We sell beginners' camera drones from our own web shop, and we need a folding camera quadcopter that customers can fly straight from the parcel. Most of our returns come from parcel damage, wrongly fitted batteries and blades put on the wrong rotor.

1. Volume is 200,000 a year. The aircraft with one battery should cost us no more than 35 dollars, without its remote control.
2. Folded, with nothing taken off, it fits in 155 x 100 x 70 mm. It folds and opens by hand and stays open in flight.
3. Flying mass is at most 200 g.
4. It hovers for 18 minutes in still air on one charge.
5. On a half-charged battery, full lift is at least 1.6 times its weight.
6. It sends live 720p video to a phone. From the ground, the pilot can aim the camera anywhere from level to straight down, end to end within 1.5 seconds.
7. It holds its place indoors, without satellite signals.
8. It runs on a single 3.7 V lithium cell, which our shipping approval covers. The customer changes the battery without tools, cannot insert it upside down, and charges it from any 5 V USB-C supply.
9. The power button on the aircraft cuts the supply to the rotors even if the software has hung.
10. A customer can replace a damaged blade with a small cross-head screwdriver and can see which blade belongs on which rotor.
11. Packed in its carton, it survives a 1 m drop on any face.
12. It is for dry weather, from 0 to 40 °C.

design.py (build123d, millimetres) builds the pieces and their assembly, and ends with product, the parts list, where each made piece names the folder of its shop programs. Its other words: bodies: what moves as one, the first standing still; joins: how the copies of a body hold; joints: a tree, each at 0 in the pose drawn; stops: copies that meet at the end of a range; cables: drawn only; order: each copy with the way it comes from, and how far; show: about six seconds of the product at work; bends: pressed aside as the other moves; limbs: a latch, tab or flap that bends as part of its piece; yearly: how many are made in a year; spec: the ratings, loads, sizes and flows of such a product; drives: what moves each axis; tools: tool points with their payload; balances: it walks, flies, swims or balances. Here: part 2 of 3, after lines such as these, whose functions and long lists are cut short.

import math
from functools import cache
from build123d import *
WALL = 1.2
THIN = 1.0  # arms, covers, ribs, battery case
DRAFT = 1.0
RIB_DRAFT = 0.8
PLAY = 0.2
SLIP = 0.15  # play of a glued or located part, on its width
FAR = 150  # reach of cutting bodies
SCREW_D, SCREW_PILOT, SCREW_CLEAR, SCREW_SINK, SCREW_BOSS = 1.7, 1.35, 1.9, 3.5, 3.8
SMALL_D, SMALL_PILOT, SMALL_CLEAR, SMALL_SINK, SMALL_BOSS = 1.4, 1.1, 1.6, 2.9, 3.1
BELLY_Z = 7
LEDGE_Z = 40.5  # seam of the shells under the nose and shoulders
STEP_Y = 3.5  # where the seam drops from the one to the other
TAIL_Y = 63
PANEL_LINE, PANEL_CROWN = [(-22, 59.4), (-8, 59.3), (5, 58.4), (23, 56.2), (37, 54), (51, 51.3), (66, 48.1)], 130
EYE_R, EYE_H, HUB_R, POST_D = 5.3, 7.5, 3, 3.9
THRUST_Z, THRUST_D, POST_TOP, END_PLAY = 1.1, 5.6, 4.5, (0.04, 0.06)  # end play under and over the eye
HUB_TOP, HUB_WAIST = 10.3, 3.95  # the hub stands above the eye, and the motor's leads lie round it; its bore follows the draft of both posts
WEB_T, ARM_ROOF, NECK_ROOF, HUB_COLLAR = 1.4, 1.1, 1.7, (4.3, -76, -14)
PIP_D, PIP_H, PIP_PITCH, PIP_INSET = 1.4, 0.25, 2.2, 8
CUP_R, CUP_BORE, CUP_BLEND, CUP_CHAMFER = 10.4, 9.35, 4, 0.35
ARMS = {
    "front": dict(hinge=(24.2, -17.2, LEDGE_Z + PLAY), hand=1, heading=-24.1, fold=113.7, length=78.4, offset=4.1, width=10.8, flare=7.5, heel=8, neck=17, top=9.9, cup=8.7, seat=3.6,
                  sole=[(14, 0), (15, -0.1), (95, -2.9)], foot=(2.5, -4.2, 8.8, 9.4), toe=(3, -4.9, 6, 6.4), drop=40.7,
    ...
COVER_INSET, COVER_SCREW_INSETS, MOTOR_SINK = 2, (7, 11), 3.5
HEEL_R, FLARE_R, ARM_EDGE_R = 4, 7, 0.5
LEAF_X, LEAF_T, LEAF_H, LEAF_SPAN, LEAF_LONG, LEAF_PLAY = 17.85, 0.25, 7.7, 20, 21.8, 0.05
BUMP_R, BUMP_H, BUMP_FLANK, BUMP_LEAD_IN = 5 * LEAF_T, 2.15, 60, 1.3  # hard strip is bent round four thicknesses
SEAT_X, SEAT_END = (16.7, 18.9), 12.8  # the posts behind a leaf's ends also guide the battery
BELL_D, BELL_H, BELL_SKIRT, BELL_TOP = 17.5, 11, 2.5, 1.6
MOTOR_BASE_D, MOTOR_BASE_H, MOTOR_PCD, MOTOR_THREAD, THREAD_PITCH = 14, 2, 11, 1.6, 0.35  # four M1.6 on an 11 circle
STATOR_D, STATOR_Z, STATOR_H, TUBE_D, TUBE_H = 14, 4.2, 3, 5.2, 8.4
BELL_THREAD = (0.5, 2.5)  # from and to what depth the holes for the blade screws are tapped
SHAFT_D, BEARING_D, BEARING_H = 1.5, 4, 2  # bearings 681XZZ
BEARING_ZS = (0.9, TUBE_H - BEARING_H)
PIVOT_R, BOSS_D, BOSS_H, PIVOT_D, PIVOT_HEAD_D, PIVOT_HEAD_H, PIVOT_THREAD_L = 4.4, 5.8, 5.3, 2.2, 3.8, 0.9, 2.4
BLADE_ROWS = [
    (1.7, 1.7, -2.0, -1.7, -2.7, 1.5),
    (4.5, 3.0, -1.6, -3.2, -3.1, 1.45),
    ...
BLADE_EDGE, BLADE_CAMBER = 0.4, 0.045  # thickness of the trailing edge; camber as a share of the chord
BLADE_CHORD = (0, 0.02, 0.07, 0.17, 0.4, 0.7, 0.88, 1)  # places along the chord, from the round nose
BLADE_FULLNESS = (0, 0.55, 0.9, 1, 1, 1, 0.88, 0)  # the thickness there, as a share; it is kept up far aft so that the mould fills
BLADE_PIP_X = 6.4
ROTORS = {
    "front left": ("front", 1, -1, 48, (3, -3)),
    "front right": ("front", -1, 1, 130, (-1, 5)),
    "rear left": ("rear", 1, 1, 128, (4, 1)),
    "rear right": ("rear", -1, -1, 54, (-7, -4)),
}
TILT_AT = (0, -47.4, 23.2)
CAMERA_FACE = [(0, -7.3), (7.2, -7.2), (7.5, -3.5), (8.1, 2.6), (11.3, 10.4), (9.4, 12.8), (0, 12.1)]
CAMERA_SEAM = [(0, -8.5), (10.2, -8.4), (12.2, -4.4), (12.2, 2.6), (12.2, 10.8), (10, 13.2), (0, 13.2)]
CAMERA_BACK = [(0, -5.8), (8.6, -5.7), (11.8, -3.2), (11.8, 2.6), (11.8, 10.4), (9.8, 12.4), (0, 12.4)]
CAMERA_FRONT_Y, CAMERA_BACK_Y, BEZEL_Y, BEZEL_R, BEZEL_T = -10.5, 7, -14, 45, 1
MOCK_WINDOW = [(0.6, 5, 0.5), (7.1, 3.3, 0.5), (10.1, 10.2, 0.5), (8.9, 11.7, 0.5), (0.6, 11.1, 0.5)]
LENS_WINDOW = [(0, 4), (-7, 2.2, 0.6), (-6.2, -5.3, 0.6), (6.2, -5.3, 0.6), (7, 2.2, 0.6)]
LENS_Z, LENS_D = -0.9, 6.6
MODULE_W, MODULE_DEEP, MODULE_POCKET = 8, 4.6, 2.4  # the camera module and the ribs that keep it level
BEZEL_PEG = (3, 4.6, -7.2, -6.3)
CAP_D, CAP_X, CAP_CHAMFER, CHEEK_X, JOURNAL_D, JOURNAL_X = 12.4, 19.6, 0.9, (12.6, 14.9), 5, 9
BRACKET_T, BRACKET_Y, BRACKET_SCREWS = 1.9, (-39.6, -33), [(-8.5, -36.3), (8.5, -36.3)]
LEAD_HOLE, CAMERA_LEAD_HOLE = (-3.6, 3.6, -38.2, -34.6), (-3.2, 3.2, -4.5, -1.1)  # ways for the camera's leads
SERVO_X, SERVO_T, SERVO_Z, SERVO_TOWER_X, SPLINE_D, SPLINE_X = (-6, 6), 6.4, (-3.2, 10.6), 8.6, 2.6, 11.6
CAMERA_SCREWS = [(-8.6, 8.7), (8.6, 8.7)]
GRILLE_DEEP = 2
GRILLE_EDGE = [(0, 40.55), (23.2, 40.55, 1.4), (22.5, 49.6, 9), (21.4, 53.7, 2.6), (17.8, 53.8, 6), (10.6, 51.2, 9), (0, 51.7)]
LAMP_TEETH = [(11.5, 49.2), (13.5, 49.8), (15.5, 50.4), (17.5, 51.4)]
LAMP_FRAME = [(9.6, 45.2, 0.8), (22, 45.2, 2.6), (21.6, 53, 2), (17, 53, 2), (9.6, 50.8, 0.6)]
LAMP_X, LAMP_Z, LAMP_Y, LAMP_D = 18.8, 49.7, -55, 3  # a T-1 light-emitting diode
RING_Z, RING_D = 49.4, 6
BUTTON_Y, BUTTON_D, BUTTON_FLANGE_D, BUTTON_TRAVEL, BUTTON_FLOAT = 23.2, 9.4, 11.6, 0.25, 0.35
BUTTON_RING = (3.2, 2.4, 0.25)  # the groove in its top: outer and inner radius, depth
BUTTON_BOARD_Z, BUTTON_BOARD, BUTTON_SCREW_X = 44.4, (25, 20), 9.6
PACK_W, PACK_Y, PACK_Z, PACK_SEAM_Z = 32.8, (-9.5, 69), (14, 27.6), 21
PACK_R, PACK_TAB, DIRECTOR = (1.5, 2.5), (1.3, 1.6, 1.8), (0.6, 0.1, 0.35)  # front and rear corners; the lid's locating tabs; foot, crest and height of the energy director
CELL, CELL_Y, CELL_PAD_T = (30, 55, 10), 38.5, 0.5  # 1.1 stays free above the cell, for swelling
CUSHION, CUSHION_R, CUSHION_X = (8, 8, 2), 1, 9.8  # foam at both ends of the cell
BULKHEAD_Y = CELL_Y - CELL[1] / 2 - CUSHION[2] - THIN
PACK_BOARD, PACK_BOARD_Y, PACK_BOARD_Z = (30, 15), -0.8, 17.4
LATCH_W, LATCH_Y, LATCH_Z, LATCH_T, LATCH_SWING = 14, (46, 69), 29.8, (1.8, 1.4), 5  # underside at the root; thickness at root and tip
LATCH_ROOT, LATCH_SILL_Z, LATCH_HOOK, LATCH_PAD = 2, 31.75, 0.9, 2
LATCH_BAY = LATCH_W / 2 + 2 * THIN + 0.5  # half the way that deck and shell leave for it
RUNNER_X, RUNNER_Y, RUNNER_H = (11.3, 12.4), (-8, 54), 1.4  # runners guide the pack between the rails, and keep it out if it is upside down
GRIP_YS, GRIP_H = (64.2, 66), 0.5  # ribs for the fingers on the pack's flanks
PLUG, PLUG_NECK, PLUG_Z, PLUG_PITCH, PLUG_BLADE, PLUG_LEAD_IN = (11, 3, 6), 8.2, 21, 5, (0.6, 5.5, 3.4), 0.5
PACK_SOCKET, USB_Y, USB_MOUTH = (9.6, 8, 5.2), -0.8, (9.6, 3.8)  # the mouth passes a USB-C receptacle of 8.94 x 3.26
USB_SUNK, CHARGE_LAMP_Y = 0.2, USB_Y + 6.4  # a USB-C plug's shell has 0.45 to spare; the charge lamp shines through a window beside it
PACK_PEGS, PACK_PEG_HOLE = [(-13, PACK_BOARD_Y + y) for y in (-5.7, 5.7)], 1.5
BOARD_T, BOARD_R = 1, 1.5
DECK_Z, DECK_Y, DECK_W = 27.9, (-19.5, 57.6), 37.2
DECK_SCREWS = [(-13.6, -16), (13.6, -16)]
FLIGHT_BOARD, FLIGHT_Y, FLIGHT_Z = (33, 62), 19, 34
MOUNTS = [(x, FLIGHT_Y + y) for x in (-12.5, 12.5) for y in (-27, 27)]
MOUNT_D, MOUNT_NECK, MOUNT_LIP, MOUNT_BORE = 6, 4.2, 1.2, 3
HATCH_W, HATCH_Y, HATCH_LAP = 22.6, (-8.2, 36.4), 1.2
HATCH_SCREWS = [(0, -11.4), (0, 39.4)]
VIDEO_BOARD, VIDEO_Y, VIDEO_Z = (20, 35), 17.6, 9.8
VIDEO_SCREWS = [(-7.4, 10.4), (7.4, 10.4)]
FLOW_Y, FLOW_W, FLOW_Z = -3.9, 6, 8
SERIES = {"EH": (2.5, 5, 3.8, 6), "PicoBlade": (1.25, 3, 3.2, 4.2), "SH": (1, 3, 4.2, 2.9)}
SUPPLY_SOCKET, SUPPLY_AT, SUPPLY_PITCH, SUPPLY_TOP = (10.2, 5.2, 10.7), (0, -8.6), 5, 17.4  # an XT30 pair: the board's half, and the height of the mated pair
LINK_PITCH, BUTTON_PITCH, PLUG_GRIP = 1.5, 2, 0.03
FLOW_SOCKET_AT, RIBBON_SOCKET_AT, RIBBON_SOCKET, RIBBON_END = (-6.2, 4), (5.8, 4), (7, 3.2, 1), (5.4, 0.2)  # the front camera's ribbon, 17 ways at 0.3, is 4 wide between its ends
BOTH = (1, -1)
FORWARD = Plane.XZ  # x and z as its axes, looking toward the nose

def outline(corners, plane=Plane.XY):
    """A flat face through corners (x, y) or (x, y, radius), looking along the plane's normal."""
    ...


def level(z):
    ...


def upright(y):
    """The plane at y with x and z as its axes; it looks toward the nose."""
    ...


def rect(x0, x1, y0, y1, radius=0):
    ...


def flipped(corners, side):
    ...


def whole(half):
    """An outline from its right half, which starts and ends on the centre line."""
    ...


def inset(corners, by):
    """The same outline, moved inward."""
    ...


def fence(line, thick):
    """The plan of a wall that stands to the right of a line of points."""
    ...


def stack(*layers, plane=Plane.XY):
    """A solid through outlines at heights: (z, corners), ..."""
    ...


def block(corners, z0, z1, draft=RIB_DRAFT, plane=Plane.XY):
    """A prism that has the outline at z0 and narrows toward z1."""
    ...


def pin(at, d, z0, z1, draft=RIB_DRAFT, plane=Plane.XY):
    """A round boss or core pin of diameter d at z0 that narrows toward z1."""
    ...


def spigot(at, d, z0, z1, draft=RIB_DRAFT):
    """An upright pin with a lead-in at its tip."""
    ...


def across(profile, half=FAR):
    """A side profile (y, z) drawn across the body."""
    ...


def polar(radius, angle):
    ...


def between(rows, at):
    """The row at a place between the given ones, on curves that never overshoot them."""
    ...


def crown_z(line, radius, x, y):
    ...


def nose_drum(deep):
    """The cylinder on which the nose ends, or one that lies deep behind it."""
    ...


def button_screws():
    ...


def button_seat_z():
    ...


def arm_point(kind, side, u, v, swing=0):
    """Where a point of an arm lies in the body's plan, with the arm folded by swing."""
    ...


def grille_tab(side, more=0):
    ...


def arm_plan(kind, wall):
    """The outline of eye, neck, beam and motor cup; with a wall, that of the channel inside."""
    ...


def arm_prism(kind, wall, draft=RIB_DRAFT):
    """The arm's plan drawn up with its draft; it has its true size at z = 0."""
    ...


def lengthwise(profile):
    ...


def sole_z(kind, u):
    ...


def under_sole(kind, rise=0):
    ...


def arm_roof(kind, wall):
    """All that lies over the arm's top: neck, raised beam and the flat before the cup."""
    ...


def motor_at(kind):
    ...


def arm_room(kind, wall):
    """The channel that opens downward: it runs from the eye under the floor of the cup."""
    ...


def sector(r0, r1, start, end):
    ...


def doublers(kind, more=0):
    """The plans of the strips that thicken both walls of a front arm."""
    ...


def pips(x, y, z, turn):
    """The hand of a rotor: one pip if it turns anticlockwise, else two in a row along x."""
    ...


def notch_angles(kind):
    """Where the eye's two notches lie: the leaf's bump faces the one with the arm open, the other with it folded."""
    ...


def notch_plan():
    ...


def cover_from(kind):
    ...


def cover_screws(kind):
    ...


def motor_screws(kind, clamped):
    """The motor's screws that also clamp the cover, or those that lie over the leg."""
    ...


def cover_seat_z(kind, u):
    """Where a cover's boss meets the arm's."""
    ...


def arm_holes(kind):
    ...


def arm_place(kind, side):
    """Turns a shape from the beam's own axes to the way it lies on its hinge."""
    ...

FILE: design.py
@cache
def arm_solid(kind):
    a = ARMS[kind]
    with BuildPart() as arm:
        add(arm_prism(kind, 0) - (arm_roof(kind, 0) - pin(motor_at(kind), 2 * (CUP_R - CUP_CHAMFER), a["cup"], EYE_H - 0.5, -30)))
        fillet(arm.faces().sort_by(Axis.Z)[-1].edges(), ARM_EDGE_R)
        add([arm_room(kind, THIN), under_sole(kind), pin(motor_at(kind), 2 * CUP_BORE - 0.4, a["seat"], 20, -DRAFT)], mode=Mode.SUBTRACT)
        add([pin((0, 0), 2 * HUB_R, THRUST_Z + END_PLAY[0], EYE_H - 0.3, -RIB_DRAFT), pin((0, 0), 2 * HUB_R, EYE_H - 0.3, HUB_TOP)])
        add([(block(plan, -2, a["top"], -RIB_DRAFT) & arm_prism(kind, THIN / 4)) - arm_roof(kind, THIN / 2) - under_sole(kind) for plan in doublers(kind)])
        webs = [block(fence(line, WEB_T), 0, EYE_H - 0.5, -RIB_DRAFT) for line in a["webs"]]
        webs.append(Solid.extrude(Face(sector(HUB_R - 0.5, *HUB_COLLAR)), (0, 0, EYE_H - 0.5)))
        webs.append(block(rect(0.5, a["neck"] - 1, -12, 8), EYE_H - NECK_ROOF, EYE_H - 0.5, -RIB_DRAFT))
        backing = block([(HUB_R - 0.7, -0.4), (EYE_R - 0.5, -2.3), (EYE_R - 0.5, 2.3), (HUB_R - 0.7, 0.4)], 0, EYE_H - 0.5, -RIB_DRAFT)
        webs += [backing.rotate(Axis.Z, angle) for angle in notch_angles(kind)]
        add([web & arm_prism(kind, THIN / 2) for web in webs])  # these carry a push against the stop into the beam, and back the notches
        add([block(notch_plan(), -0.1, EYE_H + 0.1, -RIB_DRAFT).rotate(Axis.Z, angle) for angle in notch_angles(kind)], mode=Mode.SUBTRACT)
        add([pin(at, SMALL_BOSS, cover_seat_z(kind, at[0]), a["top"] - 0.4, -DRAFT) for at in cover_screws(kind)])
        add(arm_holes(kind), mode=Mode.SUBTRACT)
        add([pin(at, SMALL_PILOT, -3, a["top"] - THIN, 0) for at in cover_screws(kind)], mode=Mode.SUBTRACT)
    return arm.part


def leg_form(kind, wall):
    """The long leg of a front arm or the short foot of a rear one; with a wall, its hollow."""
    a = ARMS[kind]
    u, v = motor_at(kind)
    plan = lambda du, dv, long, wide: inset(rect(u + du - long / 2, u + du + long / 2, v + dv - wide / 2, v + dv + wide / 2, 0.28 * min(long, wide)), wall)
    top = sole_z(kind, u)
    if wall:
        return stack((wall * 1.5 - a["drop"], plan(*a["toe"])), (top, plan(*a["foot"])), (top + 3, inset(plan(*a["foot"]), -0.05)))
    return stack((-a["drop"], inset(plan(*a["toe"]), 0.5)), (0.6 - a["drop"], plan(*a["toe"])), (top + 0.3, plan(*a["foot"])))


@cache
def cover_solid(kind):
    """The lid of the arm's channel, with the leg or foot."""
    a = ARMS[kind]
    u, v = motor_at(kind)
    with BuildPart() as cover:
        extrude(Face(Pos(0, 0, -5) * arm_plan(kind, THIN + 0.1)), amount=8, dir=(0, 0, 1))
        add(under_sole(kind, THIN), mode=Mode.INTERSECT)
        add([under_sole(kind), lengthwise(rect(-FAR, cover_from(kind), -9, 9)), *(block(plan, -9, 9, 0) for plan in doublers(kind, 0.15))], mode=Mode.SUBTRACT)
        add(leg_form(kind, 0) - (pin((u, v), 30, sole_z(kind, u) - 2, 5, 0) - under_sole(kind) - pin((u, v), 2 * (CUP_R - THIN - 0.15), -9, 9, 0)))
        add([pin(at, 4.9, sole_z(kind, at[0]) + 0.4, cover_seat_z(kind, at[0])) for at in cover_screws(kind)])
        # Ribs lead a knock on the leg to the cup's floor, to which the motor's screws clamp them
        add([pin(at, MOTOR_SINK + 2.2, sole_z(kind, u) + 0.5, a["seat"] - WALL) for at in motor_screws(kind, True)])
        add([Pos(u, v) * block(rect(*plan), sole_z(kind, u) + 0.5, a["seat"] - WALL) for plan in a["ribs"]])
        add(leg_form(kind, THIN) & pin((u, v), 2 * (CUP_R - 2 * THIN), 3, -60), mode=Mode.SUBTRACT)
        add(cover_holes(kind), mode=Mode.SUBTRACT)
    return cover.part


def cover_wells(kind):
    """For each screw through a cover: its place, the top of its boss, and the diameters of well and hole."""
    wells = [(at, cover_seat_z(kind, at[0]), SMALL_SINK, SMALL_CLEAR) for at in cover_screws(kind)]
    return wells + [(at, ARMS[kind]["seat"] - WALL, MOTOR_SINK, 1.8) for at in motor_screws(kind, True)]


def cover_holes(kind):
    return [hole for at, z, well, d in cover_wells(kind) for hole in (pin(at, well, z - THIN, -3.5, -RIB_DRAFT), pin(at, d, z - 2, z, 0))]


def handed(solid, kind, side):
    with BuildPart() as piece:
        add(arm_place(kind, side)(solid))
    return piece.part


def marked_arm(name):
    kind, side, turn = ROTORS[name][:3]
    u, v = motor_at(kind)
    return handed(arm_solid(kind).fuse(*pips(u - CUP_R - PIP_INSET, v, lambda _: ARMS[kind]["top"], turn)), kind, side)


def make_front_left_arm():
    return marked_arm("front left")


def make_front_right_arm():
    return marked_arm("front right")


def make_rear_left_arm():
    return marked_arm("rear left")


def make_rear_right_arm():
    return marked_arm("rear right")


def make_front_left_leg():
    return handed(cover_solid("front"), "front", 1)


def make_front_right_leg():
    return handed(cover_solid("front"), "front", -1)


def make_rear_left_foot():
    return handed(cover_solid("rear"), "rear", 1)


def make_rear_right_foot():
    return handed(cover_solid("rear"), "rear", -1)


def leaf_side(z):
    """The back (z = 0) or front of the leaf, with its bump: corners (x, z, radius)."""
    flank, inner = math.radians(BUMP_FLANK), BUMP_R - LEAF_T
    apex = BUMP_H - BUMP_R + (inner + z) / math.cos(flank)
    foot = (apex - z) / math.tan(flank)
    return [(-LEAF_LONG / 2, z), (-foot, z, BUMP_R - z), (0, apex, inner + z), (foot, z, BUMP_R - z), (LEAF_LONG / 2, z)]


def make_detent_leaf():
    """Drawn unloaded. The bump's lower end is a ramp, so that the leaf can be pushed in behind the eye."""
    end = LEAF_H / 2
    with BuildPart() as leaf:
        extrude(outline(leaf_side(0) + leaf_side(LEAF_T)[::-1], Plane.XZ), amount=end, both=True)
        add(across([(-end - 1, BUMP_H - BUMP_LEAD_IN - 1), (BUMP_LEAD_IN + 1 - end, BUMP_H + 1), (-end - 1, BUMP_H + 1)], LEAF_SPAN / 8), mode=Mode.SUBTRACT)
    return leaf.part


# ---------------------------------------------------------------- blades
def blade_stations():
    span = BLADE_ROWS[-2][0] - BLADE_ROWS[0][0]
    return [BLADE_ROWS[0][0] + span * k / 18 for k in range(19)] + [BLADE_ROWS[-1][0]]


def blade_line(x, share):
    """Points along the chord at x: the camber line, raised by a share of the thickness."""
    lead_y, lead_z, trail_y, trail_z, thick = between(BLADE_ROWS, x)
    points = []
    for t, fullness in zip(BLADE_CHORD, BLADE_FULLNESS):
        section = max(thick * fullness, BLADE_EDGE * t)
        camber = BLADE_CAMBER * (lead_y - trail_y) * 4 * t * (1 - t)
        points.append(Vector(x, lead_y + (trail_y - lead_y) * t, BOSS_H + lead_z + (trail_z - lead_z) * t + camber + share * section))
    return points


def blade_section(x):
    """An aerofoil: one curve from the trailing edge over the back, round the nose and along the face."""
    back, face = blade_line(x, 0.5), blade_line(x, -0.5)
    steps = [-math.sqrt(t) for t in BLADE_CHORD[:0:-1]] + [math.sqrt(t) for t in BLADE_CHORD]
    return Wire([Edge.make_spline(back[:0:-1] + face, parameters=steps), Edge.make_line(face[-1], back[-1])])


def blade_solid(turn):
    """A blade that runs anticlockwise, seen from above, with the pips of either hand."""
    crest = lambda x: blade_line(x, 0.5)[4]
    with BuildPart() as blade:
        with BuildSketch(Plane.XZ):
            Polygon((0, 0), (BOSS_D / 2 - 0.1, 0), (BOSS_D / 2, BOSS_H - 2.35), (BOSS_D / 2 - 0.05, BOSS_H - 0.25), (BOSS_D / 2 - 0.3, BOSS_H), (0, BOSS_H), align=None)
        revolve(axis=Axis.Z)
        add(Solid.make_loft([blade_section(x) for x in blade_stations()]))
        add(pips(BLADE_PIP_X, crest(BLADE_PIP_X).Y, lambda x: crest(x).Z, turn))
        with Locations((0, 0, BOSS_H)):
            CounterBoreHole(PIVOT_D / 2 + 0.1, PIVOT_HEAD_D / 2 + 0.15, PIVOT_HEAD_H + 0.25)
    return blade.part


def make_blade_a():
    return blade_solid(1)


def make_blade_b():
    with BuildPart() as blade:
        add(blade_solid(-1).mirror(Plane.XZ))
    return blade.part


PIVOT_SHOULDER_L = BOSS_H - PIVOT_HEAD_H
PIVOT_PROFILE = [(0, -PIVOT_THREAD_L), (0.6, -PIVOT_THREAD_L), (MOTOR_THREAD / 2, 0.2 - PIVOT_THREAD_L), (MOTOR_THREAD / 2, 0), (PIVOT_D / 2, 0), (PIVOT_D / 2, PIVOT_SHOULDER_L),
                 (PIVOT_HEAD_D / 2, PIVOT_SHOULDER_L), (PIVOT_HEAD_D / 2, BOSS_H - 0.2), (PIVOT_HEAD_D / 2 - 0.2, BOSS_H), (0, BOSS_H)]
PIVOT_CROSS = [polar(r, 90 * k + turn) for k in range(4) for r, turn in ((0.9, -15), (0.9, 15), (0.35, 45))]
PIVOT_CROSS_DEEP = 0.7


def make_blade_screw():
    """A shoulder screw: it bottoms on the bell and leaves the blade free to swing."""
    with BuildPart() as screw:
        revolve(outline(PIVOT_PROFILE, Plane.XZ), Axis.Z)
        extrude(outline(PIVOT_CROSS, level(PIVOT_PROFILE[-1][1])), amount=-PIVOT_CROSS_DEEP, mode=Mode.SUBTRACT)
    return screw.part


# ---------------------------------------------------------------- motor, bought
UP = (Align.CENTER, Align.CENTER, Align.MIN)


def make_motor_base():
    with BuildPart() as base:
        Cylinder(MOTOR_BASE_D / 2, MOTOR_BASE_H, align=UP)
        Cylinder(TUBE_D / 2, TUBE_H, align=UP)
        Cylinder(TUBE_D / 2 + 0.4, STATOR_Z, align=UP)
        Cylinder(BEARING_D / 2 - 0.4, TUBE_H, align=UP, mode=Mode.SUBTRACT)
        Cylinder(BEARING_D / 2, BEARING_ZS[0] + BEARING_H, align=UP, mode=Mode.SUBTRACT)
        with Locations((0, 0, BEARING_ZS[1])):
            Cylinder(BEARING_D / 2, BEARING_H, align=UP, mode=Mode.SUBTRACT)
        with PolarLocations(MOTOR_PCD / 2, 4, 45):
            Cylinder(MOTOR_THREAD / 2, MOTOR_BASE_H, align=UP, mode=Mode.SUBTRACT)
        with PolarLocations(MOTOR_BASE_D / 2, 4):
            Cylinder(2.4, MOTOR_BASE_H, align=UP, mode=Mode.SUBTRACT)
    return base.part


def make_motor_stator():
    """Nine teeth with their coils."""
    with BuildPart() as stator:
        with BuildSketch(level(STATOR_Z)):
            Circle(STATOR_D / 2)
            Circle(STATOR_D / 2 - 0.6, mode=Mode.SUBTRACT)
            with PolarLocations(STATOR_D / 2, 9, 20):
                Rectangle(2, 0.9, mode=Mode.SUBTRACT)
            with PolarLocations(STATOR_D * 0.34, 9):
                Rectangle(3.9, 1)
            Circle(TUBE_D / 2 + 0.8)
            Circle(TUBE_D / 2, mode=Mode.SUBTRACT)
        extrude(amount=STATOR_H)
        with PolarLocations(STATOR_D * 0.35, 9):
            with Locations((0, 0, STATOR_Z + STATOR_H / 2)):
                Box(2.5, 2.3, STATOR_H + 1.8)
    return stator.part


def make_motor_bearing():
    with BuildPart() as bearing:
        Cylinder(BEARING_D / 2, BEARING_H, align=UP)
        Cylinder(SHAFT_D / 2 + 0.02, BEARING_H, align=UP, mode=Mode.SUBTRACT)
    return bearing.part


def make_motor_bell():
    """The spoked bell with its shaft, and the clip that keeps the shaft in the bearings."""
    outer, under = BELL_D / 2, BELL_H - BELL_TOP
    section = [(0, 0.2), (1.4, 0.2), (1.4, BEARING_ZS[0] - 0.05), (SHAFT_D / 2, BEARING_ZS[0] - 0.05), (SHAFT_D / 2, TUBE_H + 0.05), (1.4, TUBE_H + 0.05), (2, under), (outer - 0.6, under),
               (outer - 0.6, BELL_SKIRT), (outer, BELL_SKIRT), (outer, BELL_H - 0.6), (outer - 0.6, BELL_H), (SHAFT_D / 2, BELL_H), (SHAFT_D / 2 - 0.2, BELL_H + 0.3), (0, BELL_H + 0.3)]
    with BuildPart() as bell:
        revolve(outline(section, Plane.XZ), Axis.Z)
        for side in BOTH:
            add(pin((side * PIVOT_R, 0), 3, BELL_H - BELL_THREAD[1], under + 0.1, 0))
            with Locations((side * PIVOT_R, 0, BELL_H)):
                CounterBoreHole(MOTOR_THREAD / 2, MOTOR_THREAD / 2 + 0.03, BELL_THREAD[0], BELL_THREAD[1])
        with BuildSketch(level(under - 1)) as windows:
            Circle(outer - 1.5)
            Circle(3.2, mode=Mode.SUBTRACT)
            Rectangle(BELL_D, 3.6, mode=Mode.SUBTRACT)
            Rectangle(1.7, BELL_D, mode=Mode.SUBTRACT)
            fillet(windows.vertices(), 0.6)
        extrude(amount=4, mode=Mode.SUBTRACT)
    return bell.part


def make_motor_magnets():
    """Twelve poles inside the bell."""
    with BuildPart() as ring:
        with BuildSketch(level(STATOR_Z - 0.5)):
            Circle(BELL_D / 2 - 0.6)
            Circle(STATOR_D / 2 + 0.25, mode=Mode.SUBTRACT)
            with PolarLocations(STATOR_D / 2 + 0.25, 12):
                Rectangle(1.2, 0.7, mode=Mode.SUBTRACT)
        extrude(amount=STATOR_H + 1)
    return ring.part


# ---------------------------------------------------------------- grille
def grille_edge(by):
    """The mouth of the nose, seen from the front and moved inward."""
    return inset(whole(GRILLE_EDGE), by)


def grille_ribs():
    """Lamp surrounds, sensor ring and bars, seen from the front."""
    low = LAMP_FRAME[0][1]
    with BuildSketch() as ribs:
        add(outline(LAMP_FRAME))
        add(outline(inset(LAMP_FRAME, THIN)), mode=Mode.SUBTRACT)
        add(outline(rect(-1, LAMP_FRAME[0][0] + 0.9, low, low + THIN)))
        add(outline([(4.5, low + 0.5), (8.6, low - 2.2), (25, low - 2.2), (25, low - 1.2), (8.9, low - 1.2), (6.3, low + 0.5)]))
        add(outline(rect(LAMP_FRAME[1][0] - 0.5, 25, LAMP_Z - 0.5, LAMP_Z + 0.5)))
        mirror(about=Plane.YZ)
        with Locations((0, RING_Z)):
            Circle(RING_D / 2)
            Circle(RING_D / 2 - 1.1, mode=Mode.SUBTRACT)
        add(outline(grille_edge(0.5)), mode=Mode.INTERSECT)
    return ribs.sketch


def make_grille():
    back = upright(-50)
    deep = lambda corners, behind, draft=0: block(corners, 0, 20, draft, back) & nose_drum(behind)
    with BuildPart() as grille:
        extrude(back * grille_ribs(), amount=20, dir=(0, -1, 0))
        add(nose_drum(0.4), mode=Mode.INTERSECT)
        add(deep(grille_edge(-0.05), 0.1, RIB_DRAFT) - block(grille_edge(THIN + 0.35), 0, 20, -RIB_DRAFT, back))
        add(deep(grille_edge(0.5), GRILLE_DEEP))
        add([deep(flipped(rect(x, x + THIN, z, z + 2), side), 1.1) for side in BOTH for x, z in LAMP_TEETH])
        add(nose_drum(GRILLE_DEEP + THIN), mode=Mode.SUBTRACT)
        for side in BOTH:  # lamp sockets and the tabs that stand in the ledge
            add(pin((side * LAMP_X, LAMP_Z), LAMP_D + 2.1, -LAMP_Y + 1, 62, -RIB_DRAFT, FORWARD) & nose_drum(GRILLE_DEEP + 0.3))
            add(pin((side * LAMP_X, LAMP_Z), LAMP_D + SLIP, 50, 70, 0, FORWARD), mode=Mode.SUBTRACT)
            extrude(outline(grille_tab(side), level(LEDGE_Z - THIN)), amount=1.8)
    return grille.part


# ---------------------------------------------------------------- camera
def camera_form(half, wall):
    """The front or back half of the housing; with a wall, the room inside."""
    end, y = (CAMERA_FACE, -CAMERA_FRONT_Y - wall) if half == "front" else (CAMERA_BACK, -CAMERA_BACK_Y + wall)
    return stack((0, inset(whole(CAMERA_SEAM), wall)), (y, inset(whole(end), wall)), plane=FORWARD)


def bezel_drum(deep, reach=20):
    return pin((0, BEZEL_Y + BEZEL_R), 2 * (BEZEL_R - deep), -reach, reach, 0)


def face_windows():
    return [block(corners, -CAMERA_FRONT_Y, 20, 0, FORWARD) for corners in (MOCK_WINDOW, flipped(MOCK_WINDOW, -1), LENS_WINDOW)]


def journal_bore(more=0):
    return pin((0, 0), JOURNAL_D + PLAY + 2 * more, -20, 20, 0, Plane.YZ)


def servo_cradle(half):
    """Ribs that hold the servo."""
    way, end = (1, -CAMERA_FRONT_Y) if half == "front" else (-1, CAMERA_BACK_Y)
    (x0, x1), (z0, z1), root = SERVO_X, SERVO_Z, way * (end - 0.5)
    if half == "front":
        return [block(rect(x - 0.6, x + 0.6, 6, 9.5), SERVO_T / 2, root, -RIB_DRAFT, FORWARD) for x in (x0 + 1.5, x1 - 1.5)]
    ribs = [block(rect(x - 0.6, x + 0.6, z0 - 1, z1 + 0.6), -SERVO_T / 2, root, -RIB_DRAFT, FORWARD) for x in (x0 + 1.5, x1 - 1.5)]
    fences = [rect(x0 + 0.5, x0 + 2.6, z0 - 1.3, z0 - 0.1), rect(x1 - 2.6, x1 - 0.5, z0 - 1.3, z0 - 0.1), rect(x0 + 0.5, x1 - 0.5, z1 + 0.1, z1 + 2), rect(x0 - 1.3, x0 - 0.1, 3.2, 5.4), rect(x1 + 0.1, x1 + 1.3, 3.2, 5.4)]
    return ribs + [block(corners, -0.3, root, -RIB_DRAFT, FORWARD) for corners in fences]


def module_pocket():
    """Two cheeks and a lintel round the camera module's square holder."""
    half, root = (MODULE_W + SLIP) / 2 - 0.04, -CAMERA_FRONT_Y - 0.5
    plans = [flipped(rect(half + 0.05, half + 0.05 + THIN, LENS_Z - 2.6, LENS_Z + half + 0.5), side) for side in BOTH] + [rect(-half - 0.5, half + 0.5, LENS_Z + half + 0.05, LENS_Z + half + 0.05 + THIN)]
    return [block(plan, -CAMERA_FRONT_Y - WALL - MODULE_POCKET, root, -RIB_DRAFT, FORWARD) for plan in plans]


def make_camera_front():
    with BuildPart() as front:
        add(camera_form("front", 0))
        add(block(whole(CAMERA_FACE), -CAMERA_FRONT_Y, 20, RIB_DRAFT, FORWARD) & bezel_drum(BEZEL_T))
        add([camera_form("front", WALL), *face_windows()], mode=Mode.SUBTRACT)
        add(servo_cradle("front") + module_pocket())
        add([pin(at, SMALL_BOSS, 0, -CAMERA_FRONT_Y - 0.5, -RIB_DRAFT, FORWARD) & camera_form("front", WALL / 2) for at in CAMERA_SCREWS])
        add([pin(at, SMALL_PILOT, -1, 4.5, 0, FORWARD) for at in CAMERA_SCREWS], mode=Mode.SUBTRACT)
        x0, x1, z0, z1 = BEZEL_PEG
        add([block(flipped(inset(rect(x0, x1, z0 - 1, z1), -SLIP / 2), side), -CAMERA_FRONT_Y + 1, 20, 0, FORWARD) for side in BOTH], mode=Mode.SUBTRACT)
        add([journal_bore(), pin((0, LENS_Z), LENS_D + SLIP, 5, 20, 0, FORWARD)], mode=Mode.SUBTRACT)
    return front.part


def camera_back_holes():
    holes = [pin(at, SMALL_SINK, -1.3, -10, -RIB_DRAFT, FORWARD) for at in CAMERA_SCREWS] + [pin(at, SMALL_CLEAR, -2, 0, 0, FORWARD) for at in CAMERA_SCREWS]
    return holes + [block(rect(*CAMERA_LEAD_HOLE, 1.2), -10, -CAMERA_BACK_Y + WALL + 0.2, 0, FORWARD)]


def make_camera_back():
    with BuildPart() as back:
        add(camera_form("back", 0))
        add(camera_form("back", WALL), mode=Mode.SUBTRACT)
        inside = servo_cradle("back") + [pin(at, SMALL_SINK + 2.2, 0, -CAMERA_BACK_Y, -RIB_DRAFT, FORWARD) for at in CAMERA_SCREWS]
        add([part & camera_form("back", WALL / 2) for part in inside])
        add([journal_bore(), *camera_back_holes()], mode=Mode.SUBTRACT)
    return back.part


def make_bezel():
    with BuildPart() as bezel:
        extrude(outline(inset(whole(CAMERA_FACE), 0.03), FORWARD), amount=20)
        add(bezel_drum(0), mode=Mode.INTERSECT)
        add([bezel_drum(BEZEL_T), *face_windows()], mode=Mode.SUBTRACT)
        add([block(flipped(rect(*BEZEL_PEG), side), -BEZEL_Y - 0.6, -CAMERA_FRONT_Y + 1.2, 0, FORWARD) for side in BOTH])
    return bezel.part

def cheek_profile():
    """The side view of the bracket, about the tilt axis."""
    r, top = CAP_D / 2, LEDGE_Z - WALL - TILT_AT[2]
    y0, y1 = (y - TILT_AT[1] for y in BRACKET_Y)
    rise, heel = polar(r, 60), polar(r, -65)
    return Face(Wire([Edge.make_three_point_arc(rise, (-r, 0), heel), *Wire.make_polygon([heel, (y1 - 2.5, -3), (y1, top), (y0, top), (y0 - 0.4, rise[1] + 2), rise], close=False).edges()]))


def cap_key(more):
    """The square on a cap's journal that keeps it from turning in the cheek."""
    half = JOURNAL_D / 2 + 0.1 + more
    return rect(-half, half, -half, half, 0.5)


def bracket_fork(top):
    """The room between the cheeks, which narrows upward."""
    half = CHEEK_X[0] + 0.4
    return block(rect(-half, half, -40, 40), -30, top, 0.5)


def make_camera_bracket():
    top = LEDGE_Z - WALL - TILT_AT[2]
    y0, y1 = (y - TILT_AT[1] for y in BRACKET_Y)
    screws = [(x, y - TILT_AT[1]) for x, y in BRACKET_SCREWS]
    with BuildPart() as bracket:
        extrude(Plane.YZ * cheek_profile(), amount=20, both=True)
        add(block(rect(-CHEEK_X[1], CHEEK_X[1], -20, 20), -CAP_D / 2, top + 1, -0.5), mode=Mode.INTERSECT)
        add(bracket_fork(top - BRACKET_T), mode=Mode.SUBTRACT)
        add([pin(at, SCREW_BOSS, top - 0.5, top - 5.8) for at in screws])
        add([block(rect(x * 1.1, math.copysign(CHEEK_X[0] + 0.5, x), y - 0.7, y + 0.7), top - 0.5, top - 5.5) for x, y in screws])  # gussets
        add([pin(at, SCREW_PILOT, top - 4.7, top + 1, 0) for at in screws], mode=Mode.SUBTRACT)
        add(Pos(0, -TILT_AT[1]) * block(rect(*LEAD_HOLE, 1.5), top - 3, top, 0), mode=Mode.SUBTRACT)
        extrude(outline(cap_key(SLIP / 2), Plane.YZ), amount=20, both=True, mode=Mode.SUBTRACT)
    return bracket.part


CAP_FOOT_X = CHEEK_X[1] + 0.12


def spline_corners(d):
    return [polar(d / 2 - 0.2 * (k % 2), k * 18) for k in range(20)]


def make_camera_cap():
    """Drawn along z from the tilt axis's middle. Its journal carries the camera; on the left it also holds the servo's spline."""
    r = CAP_D / 2
    section = [(0, CAP_X), (r - 0.1 - CAP_CHAMFER, CAP_X), (r - 0.1, CAP_X - CAP_CHAMFER), (r, CAP_FOOT_X), (r - THIN, CAP_FOOT_X), (r - THIN - 0.1, CAP_X - 1.6), (r - THIN - 0.7, CAP_X - THIN), (0, CAP_X - THIN)]
    with BuildPart() as cap:
        revolve(outline(section, Plane.XZ), Axis.Z)
        add(block(cap_key(0), CHEEK_X[0] + 0.1, CAP_FOOT_X, 0))
        add(block(cap_key(0), CAP_FOOT_X, CAP_X - 0.5, -RIB_DRAFT))
        add(spigot((0, 0), JOURNAL_D, CHEEK_X[0] + 0.1, JOURNAL_X, 0.5))
        extrude(outline(spline_corners(SPLINE_D + 0.06), level(JOURNAL_X)), amount=SPLINE_X - JOURNAL_X + 0.2, mode=Mode.SUBTRACT)
        add(pin((0, 0), SPLINE_D - 0.4, SPLINE_X, CAP_X - THIN - 0.3), mode=Mode.SUBTRACT)
    return cap.part


def make_servo_case():
    with BuildPart() as case:
        extrude(outline(rect(-SERVO_T / 2, SERVO_T / 2, *SERVO_Z, 0.5), Plane.YZ.offset(SERVO_X[0])), amount=SERVO_X[1] - SERVO_X[0])
        add(pin((0, 0), SERVO_T - 0.4, SERVO_X[1], SERVO_TOWER_X, 0, Plane.YZ))
        add(pin((0, 0), SPLINE_D + 0.1, SERVO_X[1] - 1, SERVO_TOWER_X, 0, Plane.YZ), mode=Mode.SUBTRACT)
    return case.part


def make_servo_output():
    with BuildPart() as output:
        add(pin((0, 0), SPLINE_D, SERVO_X[1] - 0.95, JOURNAL_X - 0.1, 0))
        extrude(outline(spline_corners(SPLINE_D), level(JOURNAL_X - 0.1)), amount=SPLINE_X - JOURNAL_X + 0.1)
    return output.part


def camera_module(side, tall, lens):
    """A fixed-focus module that looks along z, with the front of its square holder on z = 0."""
    with BuildPart() as module:
        extrude(outline(rect(-side / 2, side / 2, -side / 2, side / 2, 0.5)), amount=-tall)
        Cylinder(lens / 2, 2.2, align=UP)
        with Locations((0, 0, 1.4)):
            Cylinder(lens / 2 - 0.7, 1, align=UP, mode=Mode.SUBTRACT)
    return module.part


def make_front_camera():
    return camera_module(MODULE_W, MODULE_DEEP, LENS_D)


def make_front_lens():
    r = LENS_D / 2 - 0.7
    with BuildPart() as lens:
        with BuildSketch(Plane.XZ):
            with BuildLine():
                Polyline((0, 2.5), (0, 1.4), (r, 1.4), (r, 1.7))
                TangentArc((0, 2.5), (r, 1.7), tangent=(1, 0))
            make_face()
        revolve(axis=Axis.Z)
    return lens.part


def make_flow_camera():
    return camera_module(FLOW_W, 3.4, 4.6)


# ---------------------------------------------------------------- button
def make_power_button():
    seat, slope = button_seat_z() - BUTTON_FLOAT, between(PANEL_LINE, BUTTON_Y + 1)[0] - between(PANEL_LINE, BUTTON_Y)[0]
    top = crown_z(PANEL_LINE, PANEL_CROWN, 0, BUTTON_Y) + 0.3 - seat
    with BuildPart() as button:
        Cylinder(BUTTON_FLANGE_D / 2, WALL, align=(Align.CENTER, Align.CENTER, Align.MAX))
        with BuildSketch():  # eyes round the shell's two bosses keep it from turning
            SlotCenterToCenter(2 * BUTTON_SCREW_X, SMALL_BOSS + 3.7)
            with GridLocations(2 * BUTTON_SCREW_X, 1, 2, 1):
                Circle(SMALL_BOSS / 2 + 0.35, mode=Mode.SUBTRACT)
        extrude(amount=-WALL)
        add(pin((0, 0), BUTTON_D, 0, top + 2))
        split(bisect_by=Plane((0, 0, top), z_dir=(0, -slope, 1)), keep=Keep.BOTTOM)
        fillet(button.faces().sort_by(Axis.Z)[-1].edges(), 0.4)
        outer, inner, deep = BUTTON_RING
        groove = outline([(inner - 0.3, 0.1), (inner + 0.1, -deep), (outer - 0.1, -deep), (outer + 0.3, 0.1)], Plane.XZ)
        add(Plane((0, 0, top), z_dir=(0, -slope, 1)) * Solid.revolve(groove, 360, Axis.Z), mode=Mode.SUBTRACT)
        add(pin((0, 0), BUTTON_D - 2 * WALL, -WALL, 1.1), mode=Mode.SUBTRACT)
        add(pin((0, 0), 2.4, top - 1, BUTTON_BOARD_Z + BOARD_T + SWITCH_H - seat))  # stem
    return button.part


SWITCH_W, SWITCH_H, SWITCH_BODY_H, SWITCH_KNOB_D = 6, 4.3, 3.5, 3.5


def make_switch_body():
    with BuildPart() as body:
        Box(SWITCH_W, SWITCH_W, SWITCH_BODY_H, align=UP)
        with GridLocations(7.4, 4.5, 2, 2):
            Box(1.6, 0.7, 0.3, align=UP)
        with Locations((0, 0, SWITCH_BODY_H - 0.8 - BUTTON_TRAVEL)):
            Cylinder(SWITCH_KNOB_D / 2 + 0.05, 2, align=UP, mode=Mode.SUBTRACT)
    return body.part


def make_switch_knob():
    with BuildPart() as knob:
        with Locations((0, 0, SWITCH_BODY_H - 0.8)):
            Cylinder(SWITCH_KNOB_D / 2, SWITCH_H - SWITCH_BODY_H + 0.8, align=UP)
    return knob.part


# ---------------------------------------------------------------- deck and belly cover
def deck_windows():
    """Two windows, and the way for the battery's latch."""
    return [rect(-8.5, 8.5, y, y + 18, 3) for y in (-4, 18)] + [rect(-LATCH_BAY, LATCH_BAY, LATCH_Y[0] - LATCH_ROOT - 1, TAIL_Y, 1)]


def make_deck():
    narrow, wide = SEAT_X[0] - 0.1, DECK_W / 2
    notch = ARMS["rear"]["hinge"][1] - 9, ARMS["rear"]["hinge"][1] + 3  # the rear motors' leads pass here
    half = [(narrow - 1.5, DECK_Y[0], 1), (narrow, DECK_Y[0] + 3), (narrow, STEP_Y + 1), (wide, STEP_Y + 1), (wide, notch[0]), (wide - 2.4, notch[0], 0.8), (wide - 2.4, notch[1], 0.8), (wide, notch[1]), (wide, DECK_Y[1], 1)]
    with BuildPart() as deck:
        extrude(outline(half + flipped(half[::-1], -1), level(DECK_Z)), amount=WALL)
        for window in deck_windows():
            extrude(outline(window, level(DECK_Z)), amount=WALL, mode=Mode.SUBTRACT)
        extrude(outline(rect(-4, 4, PACK_Y[0] - PLUG[1], PACK_Y[0] - 1.2), level(DECK_Z)), amount=PLUG_Z + PLUG[2] / 2 + SLIP - DECK_Z, taper=DRAFT)  # keeps the plug in its seat
        add([pin(at, MOUNT_D - 1, DECK_Z + WALL, FLIGHT_Z - MOUNT_LIP) for at in MOUNTS])
        add([spigot(at, MOUNT_BORE, FLIGHT_Z - MOUNT_LIP, FLIGHT_Z + BOARD_T + MOUNT_LIP - 0.2, 0.5) for at in MOUNTS])
        add([pin(at, SMALL_PILOT, DECK_Z + THIN + 2, FLIGHT_Z + 5, 0) for at in MOUNTS], mode=Mode.SUBTRACT)
        add([pin(at, MOUNT_BORE, DECK_Z, DECK_Z + 2) for at in MOUNTS], mode=Mode.SUBTRACT)
        add([pin(at, SCREW_CLEAR, DECK_Z, DECK_Z + WALL, 0) for at in DECK_SCREWS], mode=Mode.SUBTRACT)
    return deck.part


def make_belly_cover():
    under, half = BELLY_Z - WALL, HATCH_W / 2
    plan = [(3, HATCH_SCREWS[0][1] - 2.4, 1.5), (4.5, HATCH_Y[0] - HATCH_LAP, 1), (half + HATCH_LAP, HATCH_Y[0] - HATCH_LAP, 2.5), (half + HATCH_LAP, HATCH_Y[1] + HATCH_LAP, 2.5), (4.5, HATCH_Y[1] + HATCH_LAP, 1), (3, HATCH_SCREWS[1][1] + 2.4, 1.5)]
    with BuildPart() as cover:
        extrude(outline(plan + flipped(plan[::-1], -1), level(BELLY_Z)), amount=-WALL)
        with BuildSketch(level(BELLY_Z)):  # lips that locate it in the hatch, and the pocket of the downward camera
            with Locations(*[(side * (half - 0.75), y) for side in BOTH for y in (HATCH_Y[0] + 5, HATCH_Y[1] - 5)]):
                Rectangle(WALL, 5)
        extrude(amount=WALL)
        add(block(rect(-FLOW_W / 2 - 1.1, FLOW_W / 2 + 1.1, FLOW_Y - FLOW_W / 2 - 1.1, FLOW_Y + FLOW_W / 2 + 1.1, 1), BELLY_Z, FLOW_Z + 1.4, 0))
        extrude(outline(inset(rect(-FLOW_W / 2, FLOW_W / 2, FLOW_Y - FLOW_W / 2, FLOW_Y + FLOW_W / 2, 0.3), -SLIP / 2), level(FLOW_Z)), amount=3, mode=Mode.SUBTRACT)
        with BuildSketch(level(under)):  # cooling ribs, with slots between them
            with Locations((0, 24.5)):
                with GridLocations(3.2, 1, 7, 1):
                    SlotOverall(20, WALL, rotation=90)
        extrude(amount=-0.7)
        with BuildSketch(level(under)):
            with Locations((0, 24.5)):
                with GridLocations(3.2, 1, 6, 1):
                    SlotOverall(13, 1.2, rotation=90)
        extrude(amount=WALL, mode=Mode.SUBTRACT)
        add([pin(at, SMALL_BOSS + 0.2, BELLY_Z, VIDEO_Z) for at in VIDEO_SCREWS] + [pin(at, SMALL_BOSS, under, under - 0.8) for at in VIDEO_SCREWS])
        add([pin(at, SMALL_PILOT, under + 0.2, VIDEO_Z, 0) for at in VIDEO_SCREWS], mode=Mode.SUBTRACT)
        add([pin(at, SCREW_CLEAR, under, BELLY_Z, 0) for at in HATCH_SCREWS] + [pin((0, FLOW_Y), 4.8, under, FLOW_Z, 0)], mode=Mode.SUBTRACT)
    return cover.part


def make_board_mount():
    """A silicone grommet that keeps the motors' vibration from the gyroscope."""
    bore, outer, neck = MOUNT_BORE / 2, MOUNT_D / 2, MOUNT_NECK / 2
    section = [(bore, -MOUNT_LIP), (outer, -MOUNT_LIP, 0.5), (outer, 0), (neck, 0), (neck, BOARD_T), (outer, BOARD_T), (outer, BOARD_T + MOUNT_LIP, 0.5), (bore, BOARD_T + MOUNT_LIP)]
    with BuildPart() as mount:
        revolve(outline(section, Plane.XZ), Axis.Z)
    return mount.part


# ---------------------------------------------------------------- battery
def pack_plan(by):
    (y0, y1), (front, rear) = PACK_Y, PACK_R
    return inset([(-PACK_W / 2, y0, front), (PACK_W / 2, y0, front), (PACK_W / 2, y1, rear), (-PACK_W / 2, y1, rear)], by)


def pack_form(z, wall):
    """The case from its seam to the floor or roof at z; with a wall, the room inside."""
    way = math.copysign(1, z - PACK_SEAM_Z)
    corner = 0.8 - wall / 2
    return stack((PACK_SEAM_Z, pack_plan(wall)), (z - way * (wall + corner), pack_plan(wall + 0.07)), (z - way * wall, pack_plan(wall + 0.07 + corner * (0.3 if wall else 1))))


def pack_windows(way):
    """The mouths of the power socket and of the USB-C charging socket, and the window of the charge lamp, as notches from the seam."""
    top = PACK_BOARD_Z + BOARD_T
    in_flank = lambda y, wide: rect(PACK_W / 2 - 1.5, PACK_W / 2 + 1, y - wide / 2, y + wide / 2)
    power = block(rect(-PACK_SOCKET[0] / 2 - 0.2, PACK_SOCKET[0] / 2 + 0.2, PACK_Y[0] - 1, PACK_Y[0] + 1.5), PACK_SEAM_Z, top - 0.1 if way < 0 else top + PACK_SOCKET[2] + 0.1)
    usb = block(in_flank(USB_Y, USB_MOUTH[0]), PACK_SEAM_Z, top - 0.2 if way < 0 else top + USB_MOUTH[1] - 0.2)
    return [power, usb] + [block(in_flank(CHARGE_LAMP_Y, 1.2), PACK_SEAM_Z, top + 0.4)] * (way < 0)


def seam_gaps():
    """Where the tray's windows break the seam."""
    return [Pos(0, 0, 1) * window for window in pack_windows(-1)]


def pack_fittings(z):
    """What tray and lid both have: their half of the wall between board and cell, open for the cell's leads, and the finger ribs."""
    way = math.copysign(1, z - PACK_SEAM_Z)
    wall = block(rect(-PACK_W / 2, PACK_W / 2, BULKHEAD_Y, BULKHEAD_Y + THIN), PACK_SEAM_Z, z, -0.5) & pack_form(z, THIN / 2)
    wall -= block(rect(SLIP + CUSHION[0] / 2 - CUSHION_X + 0.6, CUSHION_X - CUSHION[0] / 2 - SLIP - 0.6, BULKHEAD_Y - 1, BULKHEAD_Y + 2), PACK_SEAM_Z, PACK_SEAM_Z + way * 2)
    rib_plan = lambda y: [(PACK_W / 2 - 0.5, y - 0.8), (PACK_W / 2 + GRIP_H, y - 0.35), (PACK_W / 2 + GRIP_H, y + 0.35), (PACK_W / 2 - 0.5, y + 0.8)]
    return [wall, *(block(flipped(rib_plan(y), side), PACK_SEAM_Z, z - way * 1.2) for side in BOTH for y in GRIP_YS)]


def make_battery_tray():
    floor, under = PACK_Z[0] + THIN, PACK_Z[0] - RUNNER_H
    with BuildPart() as tray:
        add(pack_form(PACK_Z[0], 0))
        add([pack_form(PACK_Z[0], THIN), *pack_windows(-1)], mode=Mode.SUBTRACT)
        add(pack_fittings(PACK_Z[0]))
        for at in PACK_PEGS:  # seats and pegs of the board
            add([pin(at, 3, floor - 0.2, PACK_BOARD_Z), pin(at, PACK_PEG_HOLE - SLIP, PACK_BOARD_Z, PACK_BOARD_Z + 2.4)])
        add([pin((12.6, y), 2.2, floor - 0.2, PACK_BOARD_Z) for y in (PACK_BOARD_Y - 6.2, PACK_BOARD_Y + 6.2)])

        # Runners with pointed noses, and a lip for the finger under the tail
        (x0, x1), (y0, y1) = RUNNER_X, RUNNER_Y
        runner = [(x0, y0), (x1 - 0.5, y0), (x1, y0 + 3), (x1, y1), (x0, y1)]
        add([block(flipped(runner, side), PACK_Z[0] + 0.1, under) for side in BOTH])
        add(block(rect(-x0, x0, PACK_Y[1] - 2.4, PACK_Y[1] - 1.2, 0.4), PACK_Z[0] + 0.1, under, 3))
    return tray.part


MELT = (DIRECTOR[0] + DIRECTOR[1]) / 2 * DIRECTOR[2] / THIN  # what the molten ridge adds to the tray's wall


def tray_blank():
    """The tray as moulded: a ridge on its wall takes the ultrasound, melts and spreads across the seam."""
    (foot, crest, high), z = DIRECTOR, PACK_SEAM_Z - MELT
    flanks = [stack((z, pack_plan((THIN + way * foot) / 2)), (z + high, pack_plan((THIN + way * crest) / 2))) for way in (-1, 1)]
    rim = block(pack_plan(-1), z, PACK_SEAM_Z, 0)
    return make_battery_tray() - rim + (flanks[0] - [flanks[1], *seam_gaps()])


HOOK_Y = TAIL_Y - WALL - 0.5


def latch_face(y, share):
    """A point (y, z) of the tongue's underside (share -1) or back (1)."""
    along = (y - LATCH_Y[0]) / (LATCH_Y[1] - LATCH_Y[0])
    return y, LATCH_Z + LATCH_T[0] / 2 + share * (LATCH_T[0] + (LATCH_T[1] - LATCH_T[0]) * along) / 2


def latch_solid():
    """The tongue, with a hook behind the shell's tail wall and a pad for the thumb at the pack's end."""
    (root, tip), top, crest = LATCH_Y, PACK_Z[1], LATCH_SILL_Z + LATCH_HOOK
    pad = latch_face(tip, 1)[1] + LATCH_PAD
    profile = [(root - LATCH_ROOT, top - 0.3), (tip - 1, top - 0.3), (tip - 1, top), (root, top + 0.2, 0.5), (*latch_face(root, -1), 0.8), latch_face(tip, -1), (tip - 0.05, pad, 0.5), (tip - 1.6, pad, 0.5), latch_face(TAIL_Y + 1.4, 1),
               latch_face(HOOK_Y + 0.02, 1), (HOOK_Y, crest), (HOOK_Y - 0.5, crest), latch_face(HOOK_Y - 3.6, 1), (*latch_face(root - LATCH_ROOT + 0.1, 1), 0.6)]
    return across(profile) & block(rect(-LATCH_W / 2, LATCH_W / 2, 0, FAR), top - 1, pad + 1, 0.5)


def make_battery_lid():
    roof, top = PACK_Z[1] - THIN, PACK_Z[1]
    with BuildPart() as lid:
        add(pack_form(top, 0))
        add([pack_form(top, THIN), *pack_windows(1)], mode=Mode.SUBTRACT)
        add(pack_fittings(top))
        for side in BOTH:  # tabs in the rear corners and the board's pegs locate the lid for welding
            wide, long, deep = PACK_TAB
            corner = flipped(rect(PACK_W / 2 - THIN - wide, FAR, PACK_Y[1] - THIN - long, FAR), side)
            add(block(corner, roof + 0.2, PACK_SEAM_Z - deep, 0.5) & (block(pack_plan(THIN + 0.05), PACK_SEAM_Z, 0, 0.5) + pack_form(top, THIN / 2)))
        for x, y in PACK_PEGS:  # these hold the board down
            add(block(rect(-FAR, x + 1.95, y - 1.95 - (y < PACK_BOARD_Y), y + 1.95, 0.8), roof + 0.2, PACK_SEAM_Z + 0.5, 0.5) & pack_form(top, THIN / 2))
            add(pin((x, y), 3.6, PACK_BOARD_Z + BOARD_T, PACK_SEAM_Z + 1, -RIB_DRAFT))
            add(pin((x, y), PACK_PEG_HOLE, PACK_BOARD_Z + BOARD_T, roof - 0.5, 0.3), mode=Mode.SUBTRACT)

        # The latch; a cheek on each side stiffens its root, and the roof under it keeps a thumb from overbending it
        start, high, half = LATCH_Y[0] - LATCH_ROOT, LATCH_Z + LATCH_T[0] - 0.4, LATCH_W / 2 + THIN
        slope = across([(start - 1, top - 1), (start - 1, high), (LATCH_Y[0] + 5, high), (TAIL_Y + 2, top + 0.6), (TAIL_Y + 2.1, top - 1)])
        plans = [flipped(rect(half, half + 1.3, start, FAR), side) for side in BOTH] + [rect(-half - 0.5, half + 0.5, start + 0.05, LATCH_Y[0] - 0.05)]
        add([latch_solid(), *(block(plan, top - 0.3, high) & slope for plan in plans)])
    return lid.part


def make_cell():
    with BuildPart() as cell:
        Box(*CELL, align=UP)
        fillet(cell.edges().filter_by(Axis.Y), 2)
    return cell.part


CELL_PAD = (24, 44, 2)


def make_cell_pad():
    with BuildPart() as pad:
        with BuildSketch():
            RectangleRounded(*CELL_PAD)
        extrude(amount=CELL_PAD_T)
    return pad.part


def make_cell_cushion():
    with BuildPart() as cushion:
        with BuildSketch():
            RectangleRounded(*CUSHION[:2], CUSHION_R)
        extrude(amount=CUSHION[2])
    return cushion.part


def make_battery_socket():
    """Two sprung slots with flared mouths in a block; it stands on z = 0 with its mouth at y = 0."""
    with BuildPart() as socket:
        Box(*PACK_SOCKET, align=(Align.CENTER, Align.MIN, Align.MIN))
        with Locations(*[(side * PLUG_PITCH / 2, 0, PACK_SOCKET[2] / 2) for side in BOTH]):
            Box(PLUG_BLADE[0], PLUG_BLADE[1] + 0.5, PLUG_BLADE[2] + 0.4, align=(Align.CENTER, Align.MIN, Align.CENTER), mode=Mode.SUBTRACT)
        for x in (PLUG_PITCH / 2, -PLUG_PITCH / 2):
            slot = rect(x - PLUG_BLADE[0] / 2, x + PLUG_BLADE[0] / 2, (PACK_SOCKET[2] - PLUG_BLADE[2]) / 2 - 0.2, (PACK_SOCKET[2] + PLUG_BLADE[2]) / 2 + 0.2)
            add(stack((0, inset(slot, -PLUG_LEAD_IN)), (-2 * PLUG_LEAD_IN, slot), plane=FORWARD), mode=Mode.SUBTRACT)
    return socket.part


def make_battery_plug():
    """Two blades in a flanged block, with solder tags behind; its face lies at y = 0."""
    behind = (Align.CENTER, Align.MAX, Align.CENTER)
    with BuildPart() as plug:
        Box(PLUG_NECK, PLUG[1], PLUG[2], align=behind)
        with Locations((0, -1.2, 0)):
            Box(PLUG[0], PLUG[1] - 1.2, PLUG[2], align=behind)
        with Locations(*[(side * PLUG_PITCH / 2, PLUG_BLADE[1], 0) for side in BOTH]):
            Box(PLUG_BLADE[0], PLUG_BLADE[1] + PLUG[1] + 3, PLUG_BLADE[2], align=behind)
        chamfer(plug.edges().group_by(Axis.Y)[-1], 0.2)
    return plug.part


# ---------------------------------------------------------------- boards
def bare_board(size, holes, d):
    with BuildPart() as board:
        with BuildSketch():
            RectangleRounded(*size, BOARD_R)
            with Locations(*holes):
                Circle(d / 2, mode=Mode.SUBTRACT)
        extrude(amount=BOARD_T)
    return board.part


def make_flight_board():
    return bare_board(FLIGHT_BOARD, [(x, y - FLIGHT_Y) for x, y in MOUNTS], MOUNT_NECK)


def make_video_board():
    return bare_board(VIDEO_BOARD, [(x, y - VIDEO_Y) for x, y in VIDEO_SCREWS], SMALL_CLEAR)


def make_battery_board():
    return bare_board(PACK_BOARD, [(x, y - PACK_BOARD_Y) for x, y in PACK_PEGS], PACK_PEG_HOLE)


def make_button_board():
    return bare_board(BUTTON_BOARD, [(x, y - BUTTON_Y) for x, y in button_screws()], SMALL_CLEAR)


# ---------------------------------------------------------------- bought small parts
def connector_size(series, poles):
    pitch, ends, depth, height = SERIES[series]
    return pitch * (poles - 1) + ends, depth, height


def make_socket(series, poles):
    """An upright wire-to-board header with a slot for the plug's key."""
    width, depth, height = connector_size(series, poles)
    with BuildPart() as socket:
        Box(width, depth, height, align=UP)
        with Locations((0, 0, 1.2)):
            Box(width - 1, depth - 1, height, align=UP, mode=Mode.SUBTRACT)
            Box(1.3, depth, height, align=(Align.CENTER, Align.MIN, Align.MIN), mode=Mode.SUBTRACT)
    return socket.part


def make_plug(series, poles):
    width, depth, height = connector_size(series, poles)
    with BuildPart() as plug:
        with Locations((0, 0, 1.2)):
            Box(width - 1 + PLUG_GRIP, depth - 1, height, align=UP)
            Box(1.2, depth / 2, height, align=(Align.CENTER, Align.MIN, Align.MIN))
        with Locations((0, 0, height + 0.2)):
            Box(width - 0.2, depth - 1, 1, align=UP)
    return plug.part


def make_camera_socket():
    """A low header whose mouth looks along -y."""
    width, depth, height = connector_size("SH", 4)
    with BuildPart() as socket:
        Box(width, depth, height, align=UP)
        with Locations((0, -1, 0.5)):
            Box(width - 1, depth, height - 1, align=UP, mode=Mode.SUBTRACT)
    return socket.part


def make_camera_plug():
    width, depth, height = connector_size("SH", 4)
    with BuildPart() as plug:
        with Locations((0, -1.3, 0.5)):
            Box(width - 1 + PLUG_GRIP, depth + 0.6, height - 1, align=UP)
    return plug.part


def make_ribbon_socket():
    """A flip-lock socket whose mouth looks along -y."""
    with BuildPart() as socket:
        Box(*RIBBON_SOCKET, align=UP)
        with Locations((0, -1.2, 0.35)):
            Box(RIBBON_END[0] + 0.05, RIBBON_SOCKET[1], RIBBON_END[1] + 0.1, align=UP, mode=Mode.SUBTRACT)
    return socket.part


def supply_plan(by):
    """The outline of an XT30 pair: one end is round, so that it mates one way only."""
    x, y = SUPPLY_SOCKET[0] / 2, SUPPLY_SOCKET[1] / 2
    return inset([(-x, -y, y - 0.2), (x, -y, 0.9), (x, y, 0.9), (-x, y, y - 0.2)], by)


def make_supply_socket():
    with BuildPart() as socket:
        extrude(outline(supply_plan(0)), amount=SUPPLY_SOCKET[2])
        extrude(outline(supply_plan(0.55), level(SUPPLY_SOCKET[2])), amount=-5.6, mode=Mode.SUBTRACT)
    return socket.part


def make_supply_plug():
    """It stands in its socket, with two solder cups on top."""
    with BuildPart() as plug:
        extrude(outline(supply_plan(0.55 - PLUG_GRIP / 2), level(SUPPLY_SOCKET[2])), amount=-5.4)
        extrude(outline(supply_plan(0), level(SUPPLY_SOCKET[2])), amount=4.2)
        add([pin((side * SUPPLY_PITCH / 2, 0), 2.6, SUPPLY_SOCKET[2] + 4, SUPPLY_TOP, 0) for side in BOTH])
    return plug.part


def make_lamp():
    r = LAMP_D / 2
    with BuildPart() as lamp:
        revolve(outline([(0, 0), (1.9, 0), (1.9, 1), (r, 1), (r, 5.2, r - 0.05), (0, 5.2)], Plane.XZ), Axis.Z)
        with GridLocations(2.5, 1, 2, 1):
            Box(0.5, 0.5, 4, align=(Align.CENTER, Align.CENTER, Align.MAX))
    return lamp.part


def make_screw(d, length, head_d, head_h, point):
    """A pan head screw with a cross recess."""
    section = [(0, -length), (0.15 if point > 0.5 else d / 2 - point, -length), (d / 2, point - length), (d / 2, 0), (head_d / 2, 0), (head_d / 2, head_h * 0.5), (min(head_d * 0.35, d * 0.7), head_h), (0, head_h)]
    with BuildPart() as screw:
        revolve(outline(section, Plane.XZ), Axis.Z)
        with Locations((0, 0, head_h)):
            for turn in (0, 90):
                Box(d, d / 4, head_h, rotation=(0, 0, turn), mode=Mode.SUBTRACT)
    return screw.part


def make_tapping_screw(d, length):
    return make_screw(d, length, 1.9 * d, 0.83 * d, 0.8 * d)


# ---------------------------------------------------------------- places
def arm_at(kind, side):
    x, y, z = ARMS[kind]["hinge"]
    return Pos(side * x, y, z)


def leaf_at(kind, side):
    _, y, z = ARMS[kind]["hinge"]
    return Plane((side * LEAF_X, y, z - PLAY + LEAF_H / 2), x_dir=(0, side, 0), z_dir=(side, 0, 0)).location


def on_arm(name, u, v, z):
    kind, side = ROTORS[name][:2]
    return (*arm_point(kind, side, u, v), ARMS[kind]["hinge"][2] + z)


def arm_heading(name):
    kind, side = ROTORS[name][:2]
    return ARMS[kind]["heading"] if side > 0 else 180 - ARMS[kind]["heading"]


def motor_centre(name):
    kind = ROTORS[name][0]
    return on_arm(name, *motor_at(kind), ARMS[kind]["seat"])


def stator_at(name):
    return Location(motor_centre(name), (0, 0, arm_heading(name)))
